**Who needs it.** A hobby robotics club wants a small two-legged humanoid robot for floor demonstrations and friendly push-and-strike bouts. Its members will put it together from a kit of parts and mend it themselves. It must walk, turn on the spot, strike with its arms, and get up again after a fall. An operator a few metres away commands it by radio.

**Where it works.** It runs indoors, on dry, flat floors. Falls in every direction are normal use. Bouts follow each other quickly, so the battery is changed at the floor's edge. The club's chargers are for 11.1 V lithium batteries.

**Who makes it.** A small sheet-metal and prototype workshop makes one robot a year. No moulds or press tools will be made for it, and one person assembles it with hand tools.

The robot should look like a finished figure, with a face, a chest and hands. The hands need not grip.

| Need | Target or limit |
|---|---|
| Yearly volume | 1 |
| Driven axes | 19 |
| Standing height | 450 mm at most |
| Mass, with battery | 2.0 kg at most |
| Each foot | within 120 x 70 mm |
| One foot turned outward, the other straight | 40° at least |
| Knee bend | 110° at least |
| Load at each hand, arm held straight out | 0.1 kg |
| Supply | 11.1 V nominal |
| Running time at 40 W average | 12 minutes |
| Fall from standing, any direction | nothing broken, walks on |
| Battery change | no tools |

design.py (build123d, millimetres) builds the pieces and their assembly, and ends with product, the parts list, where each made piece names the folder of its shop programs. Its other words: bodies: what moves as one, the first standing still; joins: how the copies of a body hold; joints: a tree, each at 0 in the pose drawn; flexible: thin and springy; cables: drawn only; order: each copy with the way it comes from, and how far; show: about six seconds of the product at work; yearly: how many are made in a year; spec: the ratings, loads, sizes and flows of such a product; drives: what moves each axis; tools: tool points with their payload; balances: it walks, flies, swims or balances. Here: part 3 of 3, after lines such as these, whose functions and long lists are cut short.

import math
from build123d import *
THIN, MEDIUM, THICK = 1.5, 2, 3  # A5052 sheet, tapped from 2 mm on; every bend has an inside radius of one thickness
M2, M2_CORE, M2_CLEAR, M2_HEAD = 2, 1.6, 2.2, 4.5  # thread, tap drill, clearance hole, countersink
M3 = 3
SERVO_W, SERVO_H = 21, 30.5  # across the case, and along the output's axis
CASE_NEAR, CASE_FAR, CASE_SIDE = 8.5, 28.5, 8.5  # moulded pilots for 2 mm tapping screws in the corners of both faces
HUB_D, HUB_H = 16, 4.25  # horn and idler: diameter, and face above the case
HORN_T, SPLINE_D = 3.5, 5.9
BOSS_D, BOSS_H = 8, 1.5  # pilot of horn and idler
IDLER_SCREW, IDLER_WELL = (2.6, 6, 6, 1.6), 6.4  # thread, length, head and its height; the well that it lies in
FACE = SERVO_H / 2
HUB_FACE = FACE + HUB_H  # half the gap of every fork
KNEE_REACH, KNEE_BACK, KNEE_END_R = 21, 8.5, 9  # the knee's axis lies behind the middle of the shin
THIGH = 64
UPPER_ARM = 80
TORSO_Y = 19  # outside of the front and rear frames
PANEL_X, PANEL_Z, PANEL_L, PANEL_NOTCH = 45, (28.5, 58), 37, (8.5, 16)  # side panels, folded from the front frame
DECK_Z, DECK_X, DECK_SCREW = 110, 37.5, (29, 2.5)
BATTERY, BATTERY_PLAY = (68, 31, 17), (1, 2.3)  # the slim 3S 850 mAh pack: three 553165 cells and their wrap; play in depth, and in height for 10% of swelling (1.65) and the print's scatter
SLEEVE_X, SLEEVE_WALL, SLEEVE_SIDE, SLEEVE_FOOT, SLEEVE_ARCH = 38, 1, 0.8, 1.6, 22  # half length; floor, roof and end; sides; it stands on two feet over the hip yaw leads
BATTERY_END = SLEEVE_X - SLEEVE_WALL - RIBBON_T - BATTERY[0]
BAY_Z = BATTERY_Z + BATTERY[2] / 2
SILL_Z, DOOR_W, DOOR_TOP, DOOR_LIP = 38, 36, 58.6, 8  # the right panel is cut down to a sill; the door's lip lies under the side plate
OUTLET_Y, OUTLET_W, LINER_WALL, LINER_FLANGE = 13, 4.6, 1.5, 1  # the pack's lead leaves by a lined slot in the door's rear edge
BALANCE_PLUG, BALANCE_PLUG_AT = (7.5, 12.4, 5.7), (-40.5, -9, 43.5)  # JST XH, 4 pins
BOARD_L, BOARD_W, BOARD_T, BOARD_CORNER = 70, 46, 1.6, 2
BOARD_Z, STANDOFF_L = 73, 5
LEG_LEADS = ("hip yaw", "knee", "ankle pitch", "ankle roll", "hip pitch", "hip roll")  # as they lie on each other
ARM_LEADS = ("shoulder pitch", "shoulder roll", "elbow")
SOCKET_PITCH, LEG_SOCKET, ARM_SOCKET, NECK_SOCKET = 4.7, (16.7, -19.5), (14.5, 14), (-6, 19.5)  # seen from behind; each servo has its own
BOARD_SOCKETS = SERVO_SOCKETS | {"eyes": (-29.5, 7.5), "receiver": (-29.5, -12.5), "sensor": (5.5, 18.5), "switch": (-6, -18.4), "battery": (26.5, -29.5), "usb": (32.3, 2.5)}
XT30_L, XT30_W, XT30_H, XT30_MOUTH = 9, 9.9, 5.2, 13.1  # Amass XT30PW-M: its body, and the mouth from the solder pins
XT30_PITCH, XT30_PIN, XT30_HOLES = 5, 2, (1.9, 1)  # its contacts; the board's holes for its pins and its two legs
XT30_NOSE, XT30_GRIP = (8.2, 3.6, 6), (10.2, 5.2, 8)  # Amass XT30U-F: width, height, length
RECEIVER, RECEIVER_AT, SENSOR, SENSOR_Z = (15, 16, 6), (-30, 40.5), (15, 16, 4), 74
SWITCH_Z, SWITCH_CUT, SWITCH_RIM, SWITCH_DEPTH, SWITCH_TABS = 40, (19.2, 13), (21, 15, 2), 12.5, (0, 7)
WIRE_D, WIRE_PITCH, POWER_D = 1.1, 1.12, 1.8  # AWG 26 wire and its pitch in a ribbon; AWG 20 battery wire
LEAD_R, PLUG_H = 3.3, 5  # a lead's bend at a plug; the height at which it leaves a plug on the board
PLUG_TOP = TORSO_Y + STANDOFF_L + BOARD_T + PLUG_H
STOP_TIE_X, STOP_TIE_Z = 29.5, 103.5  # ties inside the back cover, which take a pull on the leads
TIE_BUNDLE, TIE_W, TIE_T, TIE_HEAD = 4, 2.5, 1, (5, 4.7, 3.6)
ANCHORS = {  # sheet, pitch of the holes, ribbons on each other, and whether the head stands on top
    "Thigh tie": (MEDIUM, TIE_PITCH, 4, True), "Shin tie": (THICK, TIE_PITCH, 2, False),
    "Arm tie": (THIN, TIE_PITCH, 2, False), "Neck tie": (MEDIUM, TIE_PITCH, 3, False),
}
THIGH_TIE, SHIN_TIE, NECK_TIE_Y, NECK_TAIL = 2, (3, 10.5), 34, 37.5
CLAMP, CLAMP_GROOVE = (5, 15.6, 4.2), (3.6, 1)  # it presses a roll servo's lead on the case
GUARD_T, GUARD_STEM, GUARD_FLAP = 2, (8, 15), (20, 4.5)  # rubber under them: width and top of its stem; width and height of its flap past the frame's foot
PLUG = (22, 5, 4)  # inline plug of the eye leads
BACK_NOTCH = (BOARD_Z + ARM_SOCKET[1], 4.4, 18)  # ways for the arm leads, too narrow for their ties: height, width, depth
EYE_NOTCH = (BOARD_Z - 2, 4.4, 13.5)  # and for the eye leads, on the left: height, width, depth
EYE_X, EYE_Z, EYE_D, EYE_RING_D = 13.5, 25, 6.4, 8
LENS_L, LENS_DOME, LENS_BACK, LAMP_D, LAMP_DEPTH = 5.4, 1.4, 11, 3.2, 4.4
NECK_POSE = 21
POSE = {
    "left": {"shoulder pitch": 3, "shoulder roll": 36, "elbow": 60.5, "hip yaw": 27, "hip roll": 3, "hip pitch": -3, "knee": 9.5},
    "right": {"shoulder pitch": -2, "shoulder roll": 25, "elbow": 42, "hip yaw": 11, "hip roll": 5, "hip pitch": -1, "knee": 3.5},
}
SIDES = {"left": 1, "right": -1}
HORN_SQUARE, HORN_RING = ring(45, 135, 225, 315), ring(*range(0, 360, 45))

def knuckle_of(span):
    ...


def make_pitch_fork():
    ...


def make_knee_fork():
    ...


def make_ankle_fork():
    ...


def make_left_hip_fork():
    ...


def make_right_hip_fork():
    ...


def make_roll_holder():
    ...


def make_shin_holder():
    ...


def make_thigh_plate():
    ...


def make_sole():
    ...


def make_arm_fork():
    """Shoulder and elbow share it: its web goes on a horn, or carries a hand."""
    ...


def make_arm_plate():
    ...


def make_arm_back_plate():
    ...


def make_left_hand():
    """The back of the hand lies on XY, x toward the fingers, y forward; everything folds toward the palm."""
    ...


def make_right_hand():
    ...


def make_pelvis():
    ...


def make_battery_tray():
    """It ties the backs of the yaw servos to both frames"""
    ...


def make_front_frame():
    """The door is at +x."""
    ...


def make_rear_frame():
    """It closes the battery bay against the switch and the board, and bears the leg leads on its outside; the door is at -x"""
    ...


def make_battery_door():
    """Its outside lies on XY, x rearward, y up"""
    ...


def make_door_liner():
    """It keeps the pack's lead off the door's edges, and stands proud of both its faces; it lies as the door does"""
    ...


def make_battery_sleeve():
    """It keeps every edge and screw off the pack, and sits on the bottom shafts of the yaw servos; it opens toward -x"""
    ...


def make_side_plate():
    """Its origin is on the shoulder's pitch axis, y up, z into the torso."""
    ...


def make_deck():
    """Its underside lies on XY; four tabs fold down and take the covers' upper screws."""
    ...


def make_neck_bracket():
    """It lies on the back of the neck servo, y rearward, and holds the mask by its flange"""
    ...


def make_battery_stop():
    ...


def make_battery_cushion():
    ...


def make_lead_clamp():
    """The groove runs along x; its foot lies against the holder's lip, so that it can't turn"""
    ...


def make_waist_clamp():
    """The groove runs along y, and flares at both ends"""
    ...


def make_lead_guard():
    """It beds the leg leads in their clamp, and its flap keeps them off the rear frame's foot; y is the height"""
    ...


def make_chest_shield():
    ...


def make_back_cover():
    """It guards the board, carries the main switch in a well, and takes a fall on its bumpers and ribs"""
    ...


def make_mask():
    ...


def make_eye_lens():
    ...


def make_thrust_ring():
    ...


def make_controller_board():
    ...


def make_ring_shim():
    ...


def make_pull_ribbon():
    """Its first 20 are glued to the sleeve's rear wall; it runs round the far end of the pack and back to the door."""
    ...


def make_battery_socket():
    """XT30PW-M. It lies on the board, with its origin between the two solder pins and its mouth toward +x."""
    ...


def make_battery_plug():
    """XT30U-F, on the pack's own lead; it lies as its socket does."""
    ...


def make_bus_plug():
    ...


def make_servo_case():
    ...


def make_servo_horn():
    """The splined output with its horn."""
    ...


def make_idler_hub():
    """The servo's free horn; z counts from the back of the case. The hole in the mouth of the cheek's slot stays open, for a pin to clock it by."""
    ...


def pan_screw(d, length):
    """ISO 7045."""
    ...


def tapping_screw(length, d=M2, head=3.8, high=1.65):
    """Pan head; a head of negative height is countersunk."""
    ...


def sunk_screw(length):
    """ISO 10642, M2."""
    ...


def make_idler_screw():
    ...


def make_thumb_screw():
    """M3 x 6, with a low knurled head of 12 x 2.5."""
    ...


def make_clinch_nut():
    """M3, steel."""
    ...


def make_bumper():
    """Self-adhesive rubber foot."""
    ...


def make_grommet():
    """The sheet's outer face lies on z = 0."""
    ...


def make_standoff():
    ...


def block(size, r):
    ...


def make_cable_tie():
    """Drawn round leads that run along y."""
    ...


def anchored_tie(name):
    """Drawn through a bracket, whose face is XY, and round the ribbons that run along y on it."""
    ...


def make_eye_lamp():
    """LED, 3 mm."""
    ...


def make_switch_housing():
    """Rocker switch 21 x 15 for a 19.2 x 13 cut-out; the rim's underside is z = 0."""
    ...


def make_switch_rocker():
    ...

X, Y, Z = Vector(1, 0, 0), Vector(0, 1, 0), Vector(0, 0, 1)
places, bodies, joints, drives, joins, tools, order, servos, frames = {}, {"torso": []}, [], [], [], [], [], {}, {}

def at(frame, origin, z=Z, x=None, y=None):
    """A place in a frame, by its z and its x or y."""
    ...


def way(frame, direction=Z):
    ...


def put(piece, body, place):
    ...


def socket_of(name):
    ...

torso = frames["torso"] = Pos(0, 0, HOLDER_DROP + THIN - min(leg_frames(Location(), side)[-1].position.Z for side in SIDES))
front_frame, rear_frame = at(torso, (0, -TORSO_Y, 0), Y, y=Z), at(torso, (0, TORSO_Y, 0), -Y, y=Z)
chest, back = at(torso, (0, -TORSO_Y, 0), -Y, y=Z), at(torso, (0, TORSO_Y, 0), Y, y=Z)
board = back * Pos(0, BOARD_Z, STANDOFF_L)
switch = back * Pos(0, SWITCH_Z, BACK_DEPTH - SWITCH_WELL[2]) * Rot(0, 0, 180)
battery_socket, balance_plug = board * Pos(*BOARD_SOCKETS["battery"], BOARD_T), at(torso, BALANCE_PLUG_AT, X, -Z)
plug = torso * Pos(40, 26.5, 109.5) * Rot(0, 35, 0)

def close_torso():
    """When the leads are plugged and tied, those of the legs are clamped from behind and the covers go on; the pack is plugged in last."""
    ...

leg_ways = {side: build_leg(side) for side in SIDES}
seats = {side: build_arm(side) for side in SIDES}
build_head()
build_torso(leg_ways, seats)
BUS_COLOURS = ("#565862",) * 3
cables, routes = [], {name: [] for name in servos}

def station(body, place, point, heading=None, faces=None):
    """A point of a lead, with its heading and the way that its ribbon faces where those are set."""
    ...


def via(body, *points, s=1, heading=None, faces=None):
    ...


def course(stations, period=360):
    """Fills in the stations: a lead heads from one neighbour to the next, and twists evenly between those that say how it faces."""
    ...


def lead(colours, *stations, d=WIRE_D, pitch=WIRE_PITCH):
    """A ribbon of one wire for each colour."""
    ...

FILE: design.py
def together(names, *stations):
    """These leads run on along the stations, lying on each other, the first lowest."""
    path = course(stations)
    for k, name in enumerate(names):
        off = (k - (len(names) - 1) / 2) * WIRE_PITCH
        routes[name] += [(body, point + faces * off, heading, faces) for body, point, heading, faces in path]


def tied(piece, body, place, bracket=None):
    """Puts a cable tie, on the body's last bracket of that name if it has one, and gives the stations at its two edges."""
    order.append({"put": [name := put(piece, body, place)], "in_place": "tied"})
    if bracket:
        joins.append([name, [copy for copy in bodies[body] if copy.startswith(bracket)][-1], "tie"])
    return [station(body, place, (0, e * TIE_W / 2, ANCHORS[piece][2] * WIRE_PITCH / 2 if bracket else 0), Y, Z) for e in (-1, 1)]


def header(name, faces, high=PLUG_H):
    """Out of a plug on the board."""
    return [station("torso", board, (*BOARD_SOCKETS[name], BOARD_T + z), Z, faces) for z in (1, high)]


def into(stations):
    return [(body, point, -heading, faces) for body, point, heading, faces in reversed(stations)]


def socket(name, toward):
    """Into a servo's plug, from along the case: from the far end, or with -1 from the output."""
    place, _, body, _ = servos[name]
    a, z = socket_of(name), -FACE + 0.3
    return [station(body, place, (a + toward * LEAD_R, 0, z - LEAD_R), -toward * X, Z), station(body, place, (a, 0, z), Z, X), station(body, place, (a, 0, z + 1.8), Z, X)]


def clamped(name):
    """Through a roll servo's clamp, and on into its plug."""
    place, _, body, _ = servos[name]
    return [station(body, place, (CASE_FAR + e * CLAMP[0] / 2, 0, -FACE - WIRE_D / 2), -X, Z) for e in (1, -1)] + socket(name, 1)


def wire_leg(side):
    """One lead goes in through the grommet; five run down the rear frame's outside, through the waist clamp into a bight for the hip, and each peels off at its servo."""
    s, n = SIDES[side], lambda word: f"{side} {word}"
    on = lambda body, *points, **how: via(body if body == "torso" else n(body), *points, s=s, **how)
    yaw, knee, ankle_pitch, ankle_roll, hip_pitch, hip_roll = leg = [n(name) for name in LEG_LEADS]
    x, half, low = LEG_SOCKET[0], 1.75, PLUG_TOP + LEAD_R
    for k, name in enumerate(leg):
        rise = LEAD_R + k * WIRE_PITCH
        routes[name] += header(name, Y) + on("torso", (x, PLUG_TOP + rise, BOARD_Z + BOARD_SOCKETS[name][1] - rise), heading=-Z, faces=Y)
    together(leg, *on("torso", (x, low + 2.5 * WIRE_PITCH, 46), heading=-Z, faces=Y), *on("torso", (15, 36, 37), heading=Vector(-2, -1, -6), faces=Y))
    routes[yaw] += [*on("torso", (8, 28, 29)), *on("torso", (half, 19, 26), heading=-Y, faces=-Z), *on("torso", (half, 11.8, 33), heading=Z, faces=Y),
                    *on("torso", (half, 7.2, 37.6), heading=-Y, faces=Z), *on("torso", (3.5, -0.8, 37.7)), *socket(yaw, 1)]
    bed = TORSO_Y + GUARD_T + 2.5 * WIRE_PITCH
    together(leg[1:], *on("torso", (7, 31, 26), heading=Vector(-4, -3, -6), faces=Y), *on("torso", (half, bed, GUARD_STEM[1]), (half, bed, 2), heading=-Z, faces=Y),
             *on("torso", (2.2, 30.5, -5), (3, 35, -5), heading=Y, faces=Z), *on("torso", (3.5, 42, -12), heading=-Z, faces=Y),
             *on("torso", (3.5, 35, -19), (3, 20, -19), heading=-Y, faces=-Z))
    routes[hip_roll] += [*on("torso", (4.8, 13, -23.5)), *on("hip", (-35.3, 20, -1.2)), *clamped(hip_roll)]
    thigh = at(frames[n("thigh")], (-s * (FACE + MEDIUM), -knuckle_of(THIGH) - THIGH_TIE, -THIGH / 2), -s * X, y=-Z)
    together(leg[1:-1], *on("torso", (2.2, 6, -16.5), heading=-Y, faces=-Z), *on("torso", (2.2, -7, -21), (2.8, -6, -36)), *on("thigh", (-30, 12, 0), (-24.5, 2, -18)),
             *tied("Thigh tie", n("thigh"), thigh, "Thigh plate"))
    routes[hip_pitch] += [*on("thigh", (-22.5, -12, -39.5), (-23, -18, -33), (-20, -13, -25.5), (-18.3, -6.5, -22.5)), *socket(hip_pitch, 1)]
    routes[knee] += [*on("thigh", (-18, -5.5, -39)), *socket(knee, 1)]
    shin = at(frames[n("shin")], (-s * (HUB_FACE + THICK), SHIN_TIE[0] - KNEE_BACK, SHIN_TIE[1] - KNEE_REACH - THICK), -s * X, y=-Z)
    together(leg[2:4], *on("thigh", (-21, -5, -40), heading=Vector(-1, 2, -3), faces=-X), *on("thigh", (-25, 6, -51)), *on("shin", (-26.3, 8, 1), (-25.8, -2, -5)),
             *tied("Shin tie", n("shin"), shin, "Knee fork"))
    routes[ankle_pitch] += [*on("shin", (-22.7, -6.5, -22), (-19.8, -8.5, -33)), *socket(ankle_pitch, 1)]
    # A bight behind the ankle lets it pitch and roll at once
    routes[ankle_roll] += [*on("shin", (-24.5, -4, -30)), *on("ankle", (-26.5, 8, 6), (-24, 19, -12), (-6, 28, -25)),
                           *on("foot", (3, 42, 9), (12, 49, 5), (21, 43, 2), (24, 33, 0), (32, 27, 0), (35.5, 20.5, 0)), *clamped(ankle_roll)]


def wire_arm(side):
    """One lead stays in the torso; two leave the back cover, and loop behind the shoulder to a tie on the upper arm."""
    s, n = SIDES[side], lambda word: f"{side} {word}"
    on = lambda body, *points, **how: via(body if body == "torso" else n(body), *points, s=s, **how)
    pitch, roll, elbow = (n(name) for name in ARM_LEADS)
    routes[pitch] += [*header(pitch, X), *on("torso", (12.8, 35.2, 88.5), (10.8, 35, 95.5), (10.5, 25, 99.5), (8, 15.5, 98.5), (4, 10, 90), (4.5, 3, 79)), *socket(pitch, -1)]
    for k, name in enumerate((elbow, roll)):
        rise = LEAD_R + k * WIRE_PITCH
        routes[name] += header(name, X) + on("torso", (abs(BOARD_SOCKETS[name][0]) + rise, PLUG_TOP + rise, BACK_NOTCH[0]), heading=X, faces=Y)
    stop = tied("Cable tie", "torso", at(torso, (s * STOP_TIE_X, PLUG_TOP + LEAD_R + WIRE_PITCH / 2, BACK_NOTCH[0]), -Y, y=s * X))
    path = [(*stop[1][:3], Vector(way(torso, Y))), *on("torso", (38, 34, BACK_NOTCH[0]), heading=X, faces=Y)]
    if s > 0:  # the slack stands up on the left and hangs on the right
        path += [*on("torso", (45.5, 33, 95)), *tied("Cable tie", "torso", at(torso, (47.5, 32.5, 107), (-0.5, 1, 0.1), y=(0.2, 0, 1))),
                 *on("torso", (53.3, 32, 114.5), (60, 33, 107)), *on("upper arm", (-8, 45, -2), (-8, 44, -19))]
    else:
        path += on("torso", (44, 37, 82), (46, 45, 64), (53, 54, 52), (63, 56, 62)) + on("upper arm", (-2, 48, -15), (2, 34, -15))
    arm = at(frames[n("upper arm")], (s * knuckle_of(UPPER_ARM), FACE + THIN, -UPPER_ARM / 2), Y, y=-Z)
    together((elbow, roll), *path, *on("upper arm", (4.5, 23, -28)), *tied("Arm tie", n("upper arm"), arm, "Arm back plate"))
    routes[roll] += [*on("upper arm", (1.5, 20.5, -47.5), (-4, 20, -42), (-1.5, 18.5, -32), (3.3, 18.2, -24)), *socket(roll, 1)]
    routes[elbow] += [*on("upper arm", (4.8, 17.6, -52)), *socket(elbow, 1)]

def wire_head():
    """The neck servo's lead and those of the eyes are tied to the neck bracket, and hang in loops for its half turn."""
    names = ("neck", "left eye", "right eye")
    routes["neck"] += into(socket("neck", 1)) + via("head", (0, 27, 37.5))
    for side, s in SIDES.items():
        routes[f"{side} eye"] = [*via("head", (EYE_X, 4.5 - LENS_BACK, EYE_Z), s=s, heading=Y, faces=X), *via("head", (13.5, 6, 28), (12, 16, 38 - s), (3.5, 25.5, 39.6 - 0.7 * s), s=s)]
    together(names, *tied("Neck tie", "head", frames["head"] * Pos(0, NECK_TIE_Y, HUB_H + SERVO_H + MEDIUM), "Neck bracket"), *via("head", (0, 42.5, 35), heading=Y - 3 * Z, faces=Y))
    stop = tied("Cable tie", "torso", at(torso, (-NECK_SOCKET[0], 31.5, STOP_TIE_Z), -Y, y=-Z))
    lead(("white", "red", "black"), *routes.pop("neck"), *via("torso", (-6, 41, 130), (9, 37, 125), (19, 35, 126.5), (27, 35, 120.5), (21, 35, 114.5), (11, 34, 116)),
         *via("torso", (-NECK_SOCKET[0], 31.5, DECK_Z), heading=-Z, faces=Y), *stop, *via("torso", (-NECK_SOCKET[0], 33.6, 95.5), heading=-Z, faces=Y), *into(header("neck", Y)))
    stop = tied("Cable tie", "torso", at(torso, (STOP_TIE_X + 3, 30.3, EYE_NOTCH[0]), -Z, y=-X))
    sides = [f"{side} eye" for side in SIDES]
    for name, s in zip(sides, SIDES.values()):
        pins = [station("torso", plug, (end * PLUG[0] / 2, 1.2 * s, 0), X, Z) for end in (-1, 1)]
        lead(("red", "black"), *routes[name], *via("torso", (-22 + s, 45 - s, 132), (-21 + s, 45 - s, 118 + s), (-6, 42 - s, 114.5 + s), (9, 31 - s, 120.5 + s), (21, 28 + s, 121 + s)), pins[0])
        routes[name] = [pins[1]]
    together(sides, *via("torso", (51.5, 27, 96), heading=-Z, faces=X), *via("torso", (46, 28.5, 85), (44, 30, 76)), *via("torso", (38, 30.3, EYE_NOTCH[0]), heading=-X, faces=-Z), *stop)
    for name, s in zip(sides, SIDES.values()):
        x, y = BOARD_SOCKETS["eyes"]
        lead(("white",) * 2, *routes.pop(name), *via("torso", (26.5 + 0.8 * s, 33, 73), (28.5 + 1.3 * s, 35.5, 77.5)),
             *(station("torso", board, (x - 1.5 * s, y, BOARD_T + z), -Z, Y) for z in (PLUG_H, 1)))


def wire_torso():
    """The pack's own leads; the switch, whose bight lets the cover be laid aside; receiver and gyro."""
    end = XT30_MOUTH + XT30_GRIP[2]
    for e, colour in ((1, "red"), (-1, "black")):  # their loop lies behind the arm's sweep, and lets the plug be drawn with the door shut
        z = BAY_Z + e * (POWER_D / 2 + 0.05)
        lead((colour,), *via("torso", (BATTERY_END, OUTLET_Y, z), (-SLEEVE_X, OUTLET_Y, z), heading=-X, faces=Z),
             *via("torso", (-PANEL_X - MEDIUM, DOOR_W / 2 - 2, z), heading=2 * Y - 3 * X), station("torso", battery_socket, (end + 5.5, e * 2 + 1.2, -2.5), Z),
             *(station("torso", battery_socket, (end - k, e * XT30_PITCH / 2, XT30_H / 2), -X) for k in (0, 1)), d=POWER_D)
    lead(("black", "white", "yellow", "red"), *via("torso", (BATTERY_END, BALANCE_PLUG_AT[1], 53.5), heading=-X, faces=Z),
         station("torso", balance_plug, (-BALANCE_PLUG[0] / 2, 0, BALANCE_PLUG[2] / 2), X, Z), pitch=1.3)
    for e, tab_x in zip((-1, 1), SWITCH_TABS):  # the tabs are sleeved
        x, y = BOARD_SOCKETS["switch"]
        lead(("red",), *(station("torso", board, (x - 1.25 * e, y, BOARD_T + z), Z, Y) for z in (1, 9)),
             *via("torso", (6 + e, 40, 59), (7 + e, 41, 71), (2, 41, 77 + e), (-3 - e, 41, 70), (-2 * e, 39 + 0.4 * e, 53), (1 + e, 33, 48.3 + 0.6 * e), (tab_x + 0.6, 26.5, 47.5)),
             station("torso", switch, (tab_x + 0.6, -1.5, -SWITCH_DEPTH - 5), Y))
    lead(("white", "red", "black"), station("torso", back, (RECEIVER_AT[0], RECEIVER_AT[1] + 4, RECEIVER[2]), Z, Y), *via("torso", (30, 33, 48.5), (29.5, 37, 56.5)),
         *into(header("receiver", Y, 8)), pitch=1.5)
    lead(("blue", "white", "red", "black"), station("torso", rear_frame, (0, SENSOR_Z + SENSOR[1] / 2, MEDIUM + SENSOR[2] / 2), Y, Z),
         *via("torso", (0, 14.5, 93), (-1, 18, 98.5), (-3.5, 29, 100), (-5.5, 34.5, 95.5)), *into(header("sensor", Y)))


for side in SIDES:
    wire_leg(side)
    wire_arm(side)
wire_head()
wire_torso()
for route in routes.values():
    lead(BUS_COLOURS, *route)
close_torso()


def copies(piece, shape):
    return [place * shape for place in places[piece]]


if __name__ == "__main__":
    assembly = Compound(children=[
        *copies("Pelvis", make_pelvis()),  # Pelvis
        *copies("Battery tray", make_battery_tray()),  # Battery tray
        *copies("Battery sleeve", make_battery_sleeve()),  # Battery sleeve
        *copies("Battery door", make_battery_door()),  # Battery door
        *copies("Door liner", make_door_liner()),  # Door liner
        *copies("Battery stop", make_battery_stop()),  # Battery stop
        *copies("Front frame", make_front_frame()),  # Front frame
        *copies("Rear frame", make_rear_frame()),  # Rear frame
        *copies("Side plate", make_side_plate()),  # Side plate
        *copies("Deck", make_deck()),  # Deck
        *copies("Chest shield", make_chest_shield()),  # Chest shield
        *copies("Back cover", make_back_cover()),  # Back cover
        *copies("Neck bracket", make_neck_bracket()),  # Neck bracket
        *copies("Mask", make_mask()),  # Mask
        *copies("Eye lens", make_eye_lens()),  # Eye lens
        *copies("Arm fork", make_arm_fork()),  # Arm fork
        *copies("Arm plate", make_arm_plate()),  # Arm plate
        *copies("Arm back plate", make_arm_back_plate()),  # Arm back plate
        *copies("Left hand", make_left_hand()),  # Left hand
        *copies("Right hand", make_right_hand()),  # Right hand
        *copies("Left hip fork", make_left_hip_fork()),  # Left hip fork
        *copies("Right hip fork", make_right_hip_fork()),  # Right hip fork
        *copies("Roll holder", make_roll_holder()),  # Roll holder
        *copies("Pitch fork", make_pitch_fork()),  # Pitch fork
        *copies("Thigh plate", make_thigh_plate()),  # Thigh plate
        *copies("Knee fork", make_knee_fork()),  # Knee fork
        *copies("Shin holder", make_shin_holder()),  # Shin holder
        *copies("Ankle fork", make_ankle_fork()),  # Ankle fork
        *copies("Sole", make_sole()),  # Sole
        *copies("Idler hub", make_idler_hub()),  # Idler hub
        *copies("Thrust ring", make_thrust_ring()),  # Thrust ring
        *copies("Ring shim", make_ring_shim()),  # Ring shim
        *copies("Battery cushion", make_battery_cushion()),  # Battery cushion
        *copies("Lead guard", make_lead_guard()),  # Lead guard
        *copies("Lead clamp", make_lead_clamp()),  # Lead clamp
        *copies("Waist clamp", make_waist_clamp()),  # Waist clamp
        *copies("Controller board", make_controller_board()),  # Controller board
        *copies("Servo case", make_servo_case()),  # Servo case
        *copies("Servo horn", make_servo_horn()),  # Servo horn
        *copies("Battery", block(BATTERY, 2)),  # Battery
        *copies("Radio receiver", block(RECEIVER, 1)),  # Radio receiver
        *copies("Gyro sensor", block(SENSOR, 1)),  # Gyro sensor
        *copies("Inline plug", block(PLUG, 1)),  # Inline plug
        *copies("Battery socket", make_battery_socket()),  # Battery socket
        *copies("Battery plug", make_battery_plug()),  # Battery plug
        *copies("Pull ribbon", make_pull_ribbon()),  # Pull ribbon
        *copies("Grommet", make_grommet()),  # Grommet
        *copies("Balance plug", block(BALANCE_PLUG, 0.5)),  # Balance plug
        *copies("Bumper", make_bumper()),  # Bumper
        *copies("Thumb screw", make_thumb_screw()),  # Thumb screw
        *copies("Clinch nut", make_clinch_nut()),  # Clinch nut
        *copies("Bus plug", make_bus_plug()),  # Bus plug
        *copies("Cable tie", make_cable_tie()),  # Cable tie
        *copies("Thigh tie", anchored_tie("Thigh tie")),  # Thigh tie
        *copies("Shin tie", anchored_tie("Shin tie")),  # Shin tie
        *copies("Arm tie", anchored_tie("Arm tie")),  # Arm tie
        *copies("Neck tie", anchored_tie("Neck tie")),  # Neck tie
        *copies("Eye lamp", make_eye_lamp()),  # Eye lamp
        *copies("Switch housing", make_switch_housing()),  # Switch housing
        *copies("Switch rocker", make_switch_rocker()),  # Switch rocker
        *copies("Standoff", make_standoff()),  # Standoff
        *copies("Idler screw", make_idler_screw()),  # Idler screw
        *copies("Horn screw", pan_screw(M3, 6)),  # Horn screw
        *copies("Tapping screw", tapping_screw(8)),  # Tapping screw
        *copies("Tapping screw 2x5", tapping_screw(5)),  # Tapping screw 2x5
        *copies("Tapping screw 2x6", tapping_screw(6)),  # Tapping screw 2x6
        *copies("Countersunk tapping screw", tapping_screw(8, M2, M2_HEAD, (M2 - M2_HEAD) / 2)),  # Countersunk tapping screw
        *copies("Screw M2x4", pan_screw(M2, 4)),  # Screw M2x4
        *copies("Screw M2x5", pan_screw(M2, 5)),  # Screw M2x5
        *copies("Screw M2x6", pan_screw(M2, 6)),  # Screw M2x6
        *copies("Screw M2x12", pan_screw(M2, 12)),  # Screw M2x12
        *copies("Countersunk screw M2x4", sunk_screw(4)),  # Countersunk screw M2x4
    ])


def made(name, material, finish):
    return {name: {"folder": name.lower().replace(" ", "_"), "material": material, "finish": finish}}


def tapped(d, x, y, z0, z1):
    return {"male": False, "d": d, "pitch": {M2: 0.4, M3: 0.5}[d], "from": [x, y, z0], "to": [x, y, z1]}


def cutting(d, pitch, z0, z1):
    return {"male": True, "d": d, "pitch": -pitch, "from": [0, 0, z0], "to": [0, 0, z1]}


def pose(**angles):
    """The soles stay level."""
    move = {"neck": angles.get("neck", 0) - NECK_POSE}
    for side, drawn in POSE.items():
        angle = lambda name: angles.get(f"{side} {name}".replace(" ", "_"), angles.get(name.replace(" ", "_"), drawn[name]))
        move |= {f"{side} {name}": angle(name) - drawn[name] for name in drawn}
        move[f"{side} ankle pitch"] = move[f"{side} knee"] - move[f"{side} hip pitch"]
        move[f"{side} ankle roll"] = move[f"{side} hip roll"]
    return move


def stride(lifted, standing):
    """The weight goes over one foot, and the other knee comes up."""
    return {f"{lifted}_hip_pitch": 55, f"{lifted}_knee": 95, f"{lifted}_hip_roll": 16, f"{standing}_hip_pitch": 12, f"{standing}_knee": 30, f"{standing}_hip_roll": -11,
            "hip_yaw": 5, "shoulder_roll": 70, "elbow": 20, f"{standing}_shoulder_pitch": 35, f"{lifted}_shoulder_pitch": -25}


SERVO = "Kondo KRS-2552HV serial robot servo, 9 to 12 V, 1.37 N m, 270 deg, metal gears, with horn"
SWITCH = "rectangular rocker switch 21 x 15, cut-out 19.2 x 13, 1-pole, 10 A"
SHEET_PIECES = ("Pelvis", "Battery tray", "Battery door", "Front frame", "Rear frame", "Side plate", "Deck", "Neck bracket", "Arm fork", "Arm plate", "Arm back plate",
                "Left hand", "Right hand", "Left hip fork", "Right hip fork", "Roll holder", "Pitch fork", "Thigh plate", "Knee fork", "Shin holder", "Ankle fork", "Sole")
READY = dict(hip_pitch=18, knee=42, hip_roll=4)
SQUAT = dict(hip_pitch=38, knee=82, hip_yaw=10, hip_roll=4)

product = {
    "name": "Robovie-3HV biped robot",
    "yearly": 1,
    "pieces": {
        **{name: entry for piece in SHEET_PIECES for name, entry in made(piece, "aluminium 5052-H32", "aluminium").items()},
        **made("Chest shield", "ABS", "white plastic"),
        **made("Back cover", "ABS", "white plastic"),
        **made("Mask", "ABS", "white plastic"),
        **made("Eye lens", "acrylic", "#3c9a4a plastic"),  # clear green
        **made("Battery sleeve", "ABS", "black plastic"),
        **made("Battery stop", "ABS", "black plastic"),
        **made("Door liner", "ABS", "black plastic"),
        **made("Lead clamp", "ABS", "black plastic"),
        **made("Waist clamp", "ABS", "black plastic"),
        **made("Thrust ring", "acetal (POM)", "light grey plastic"),
        **made("Battery cushion", "foam", "black rubber"),
        **made("Lead guard", "rubber", "black rubber"),
        **made("Controller board", "FR4", "green"),
        "Servo case": {"bought": SERVO, "material": "pa6, glass-filled", "finish": "black plastic", "grams": 39},
        "Servo horn": {"bought": SERVO, "material": "aluminium", "finish": "black anodised", "grams": 2.5,
                       "threads": [tapped(M2, x, y, HUB_FACE, HUB_FACE - HORN_T) for x, y in HORN_RING] + [tapped(M3, 0, 0, HUB_FACE + BOSS_H, HUB_FACE + BOSS_H - 7)]},
        "Idler hub": {"bought": "Kondo free horn for the bottom shaft of the KRS-2552HV, moulded", "material": "acetal (POM)", "finish": "black plastic", "grams": 0.9},
        "Ring shim": {"bought": "laminated shim ring 16 x 30 x 0.8, stainless steel, leaves of 0.05, peeled to suit", "material": "stainless steel 304", "finish": "stainless steel", "grams": 1.6},
        "Battery": {"bought": "lithium polymer battery pack 3S, slim type 68 x 31 x 17 (three 553165 cells in their wrap), 11.1 V, 850 mAh, 20 C, with protection board and its thermistor, XT30 lead and balance lead",
                    "material": "lithium polymer", "finish": "blue plastic", "grams": 75},
        "Radio receiver": {"bought": "2.4 GHz radio receiver module, serial, 5 V 30 mA", "material": "ABS", "finish": "black plastic", "grams": 4},
        "Gyro sensor": {"bought": "gyro and accelerometer module, I2C, 5 V 10 mA", "material": "ABS", "finish": "black plastic", "grams": 3},
        "Inline plug": {"bought": "inline plug and socket, 4 pins, keyed", "material": "pa66", "finish": "white plastic", "grams": 0.6},
        "Battery socket": {"bought": "XT30PW-M board connector, right angle, 2 pins and 2 solder legs, keyed, 15 A", "material": "pa66", "finish": "yellow plastic", "grams": 1.3},
        "Battery plug": {"bought": "XT30U-F plug of the pack's lead, 2 pins, keyed, 15 A", "material": "pa66", "finish": "yellow plastic", "grams": 1},
        "Pull ribbon": {"bought": "woven polyester ribbon 10 x 0.2, 210 long", "material": "fabric", "finish": "red fabric", "grams": 0.4, "flexible": True},
        "Balance plug": {"bought": "JST XHP-4 plug housing of the pack's balance lead, keyed", "material": "pa66", "finish": "white plastic", "grams": 0.4},
        "Grommet": {"bought": "rubber grommet for a 16 mm hole, 16 x 12, 2 mm panel", "material": "rubber", "finish": "black rubber", "grams": 1.44, "flexible": True},
        "Bumper": {"bought": "FOOT 12x6", "finish": "black rubber"},
        "Thumb screw": {"bought": "knurled thumb screw M3 x 6, low, head 12 x 2.5", "material": "stainless steel 303", "finish": "stainless steel", "grams": 2.4,
                        "threads": [{"male": True, "d": M3, "pitch": 0.5, "from": [0, 0, 0], "to": [0, 0, -6]}]},
        "Clinch nut": {"bought": "CLINCH M3", "finish": "zinc steel"},
        "Bus plug": {"bought": "JST ZHR-3 plug housing with crimp contacts, keyed, friction lock", "material": "pa66", "finish": "white plastic", "grams": 0.1},
        **{name: {"bought": "cable tie 2.5 x 100, nylon, 80 N", "material": "pa66", "finish": "black plastic", "grams": 0.3, "flexible": True} for name in ("Cable tie", *ANCHORS)},
        "Eye lamp": {"bought": "LED 3", "finish": "green plastic"},
        "Switch housing": {"bought": SWITCH, "material": "pa66", "finish": "black plastic", "grams": 3},
        "Switch rocker": {"bought": SWITCH, "material": "pa66", "finish": "black plastic", "grams": 1},
        "Standoff": {"bought": "hexagon standoff M2 x 5, female-female, 4 across flats, brass", "material": "brass", "finish": "brass", "grams": 0.49,
                     "threads": [tapped(M2, 0, 0, end, STANDOFF_L / 2) for end in (0, STANDOFF_L)]},
        "Idler screw": {"bought": "tapping screw for plastics 2.6 x 6, flanged pan head 6", "material": "steel", "finish": "zinc steel", "grams": 0.45,
                        "threads": [cutting(IDLER_SCREW[0], 1.1, 0, -IDLER_SCREW[1])]},
        "Horn screw": {"bought": "ISO7045 M3x6", "finish": "zinc steel"},
        "Tapping screw": {"bought": "TAPPING 2x8", "finish": "zinc steel"},
        **{f"Tapping screw 2x{n}": {"bought": f"TAPPING 2x{n}", "finish": "zinc steel"} for n in (5, 6)},
        "Countersunk tapping screw": {"bought": "tapping screw for plastics 2 x 8, countersunk, cross recess", "material": "steel", "finish": "zinc steel", "grams": 0.2,
                                      "threads": [cutting(M2, 0.9, (M2 - M2_HEAD) / 2, -8)]},
        **{f"Screw M2x{n}": {"bought": f"ISO7045 M2x{n}", "finish": "zinc steel"} for n in (4, 5, 6, 12)},
        "Countersunk screw M2x4": {"bought": "ISO10642 M2x4", "finish": "zinc steel"},
    },
    "bodies": bodies,
    "joins": joins,
    "joints": joints,
    # No continuous torque is published: rated is 40% of stall. On one leg the knee holds 0.3 N m and the hip roll 0.75, 55% of stall;
    # it does so for 40% of a stride and 0.15 for the rest, which heats it like 0.49 N m. A pose on one leg is held for seconds only.
    "drives": drives,
    "tools": tools,
    "balances": True,
    # Rails: 11.1 V from the pack, whose own lead plugs into an XT30 (15 A, 30 A peak) on the board, 6 mm from the 15 A fuse; then a 60 A MOSFET and a 2 milliohm shunt
    # (2 to 4 A walking, 9.5 A with all servos working hard). The MOSFET's gate is held through the main switch (2 wires, JST XH) and, in series, by the controller:
    # opening the switch, a broken wire or a reset cuts every drive.
    # Each servo has its own driver and potentiometer, and its own 3-wire lead (11.1 V, ground, data), socket and resettable fuse on the board (holds 0.75 A, trips by 1.5 A, 16 V):
    # a ZH contact (1 A) carries one servo, 0.5 A at hard work and 1 to 1.5 A for the moment of a stall. The fuse sheds a chafed lead or a burnt driver.
    # A jam is shed by the controller: it reads each servo's current on the bus and frees one that draws over 1 A for a second; if the shunt shows no drop, it cuts the rail.
    # 5 V, 0.1 A from the board's regulator (behind a 0.2 A resettable fuse and a small MOSFET that the main switch alone holds) feeds the controller, its motion memory,
    # current amplifier and USB port, the receiver (3 wires, serial, JST PH), the gyro (4 wires, I2C, JST GH) and the eyes (2 wires each, one transistor, 4-pin ZH);
    # none of these plugs fits another's socket or a servo's. Each USB data line has a TVS diode to ground at the socket.
    "cables": cables,
    "order": order,
    "show": [
        {"move": pose(shoulder_pitch=15, shoulder_roll=55, elbow=55, neck=NECK_POSE), "seconds": 0.5},
        {"move": pose(neck=-45, shoulder_pitch=65, shoulder_roll=40, elbow=85, **SQUAT), "seconds": 0.9},
        {"light": True, "seconds": 0.2},
        {"move": pose(neck=45, left_shoulder_pitch=100, left_shoulder_roll=12, left_elbow=0, right_shoulder_pitch=-20, right_shoulder_roll=55, hip_yaw=0, **READY), "seconds": 0.6},
        {"move": pose(shoulder_pitch=50, shoulder_roll=50, hip_yaw=10, **READY), "seconds": 0.4},
        {"move": pose(neck=-45, right_shoulder_pitch=100, right_shoulder_roll=12, right_elbow=0, left_shoulder_pitch=-20, left_shoulder_roll=55, hip_yaw=25, **READY), "seconds": 0.5},
        {"move": pose(shoulder_roll=70, elbow=20, hip_yaw=8, **READY), "seconds": 0.5},
        {"move": pose(**stride("left", "right")), "seconds": 0.7},
        {"move": pose(shoulder_roll=70, elbow=20, hip_yaw=8, **READY), "seconds": 0.5},
        {"move": pose(**stride("right", "left")), "seconds": 0.7},
        {"move": pose(shoulder_roll=145, elbow=-20, hip_pitch=2, knee=4, hip_yaw=10, hip_roll=4), "seconds": 0.8},
        {"move": pose(shoulder_roll=55, elbow=40, neck=NECK_POSE), "seconds": 0.6},
        {"move": pose(neck=NECK_POSE), "seconds": 0.4},
    ],
    "spec": {"grams": 1600, "volts": 11.1, "watts": 40, "run_hours": 0.2},
}
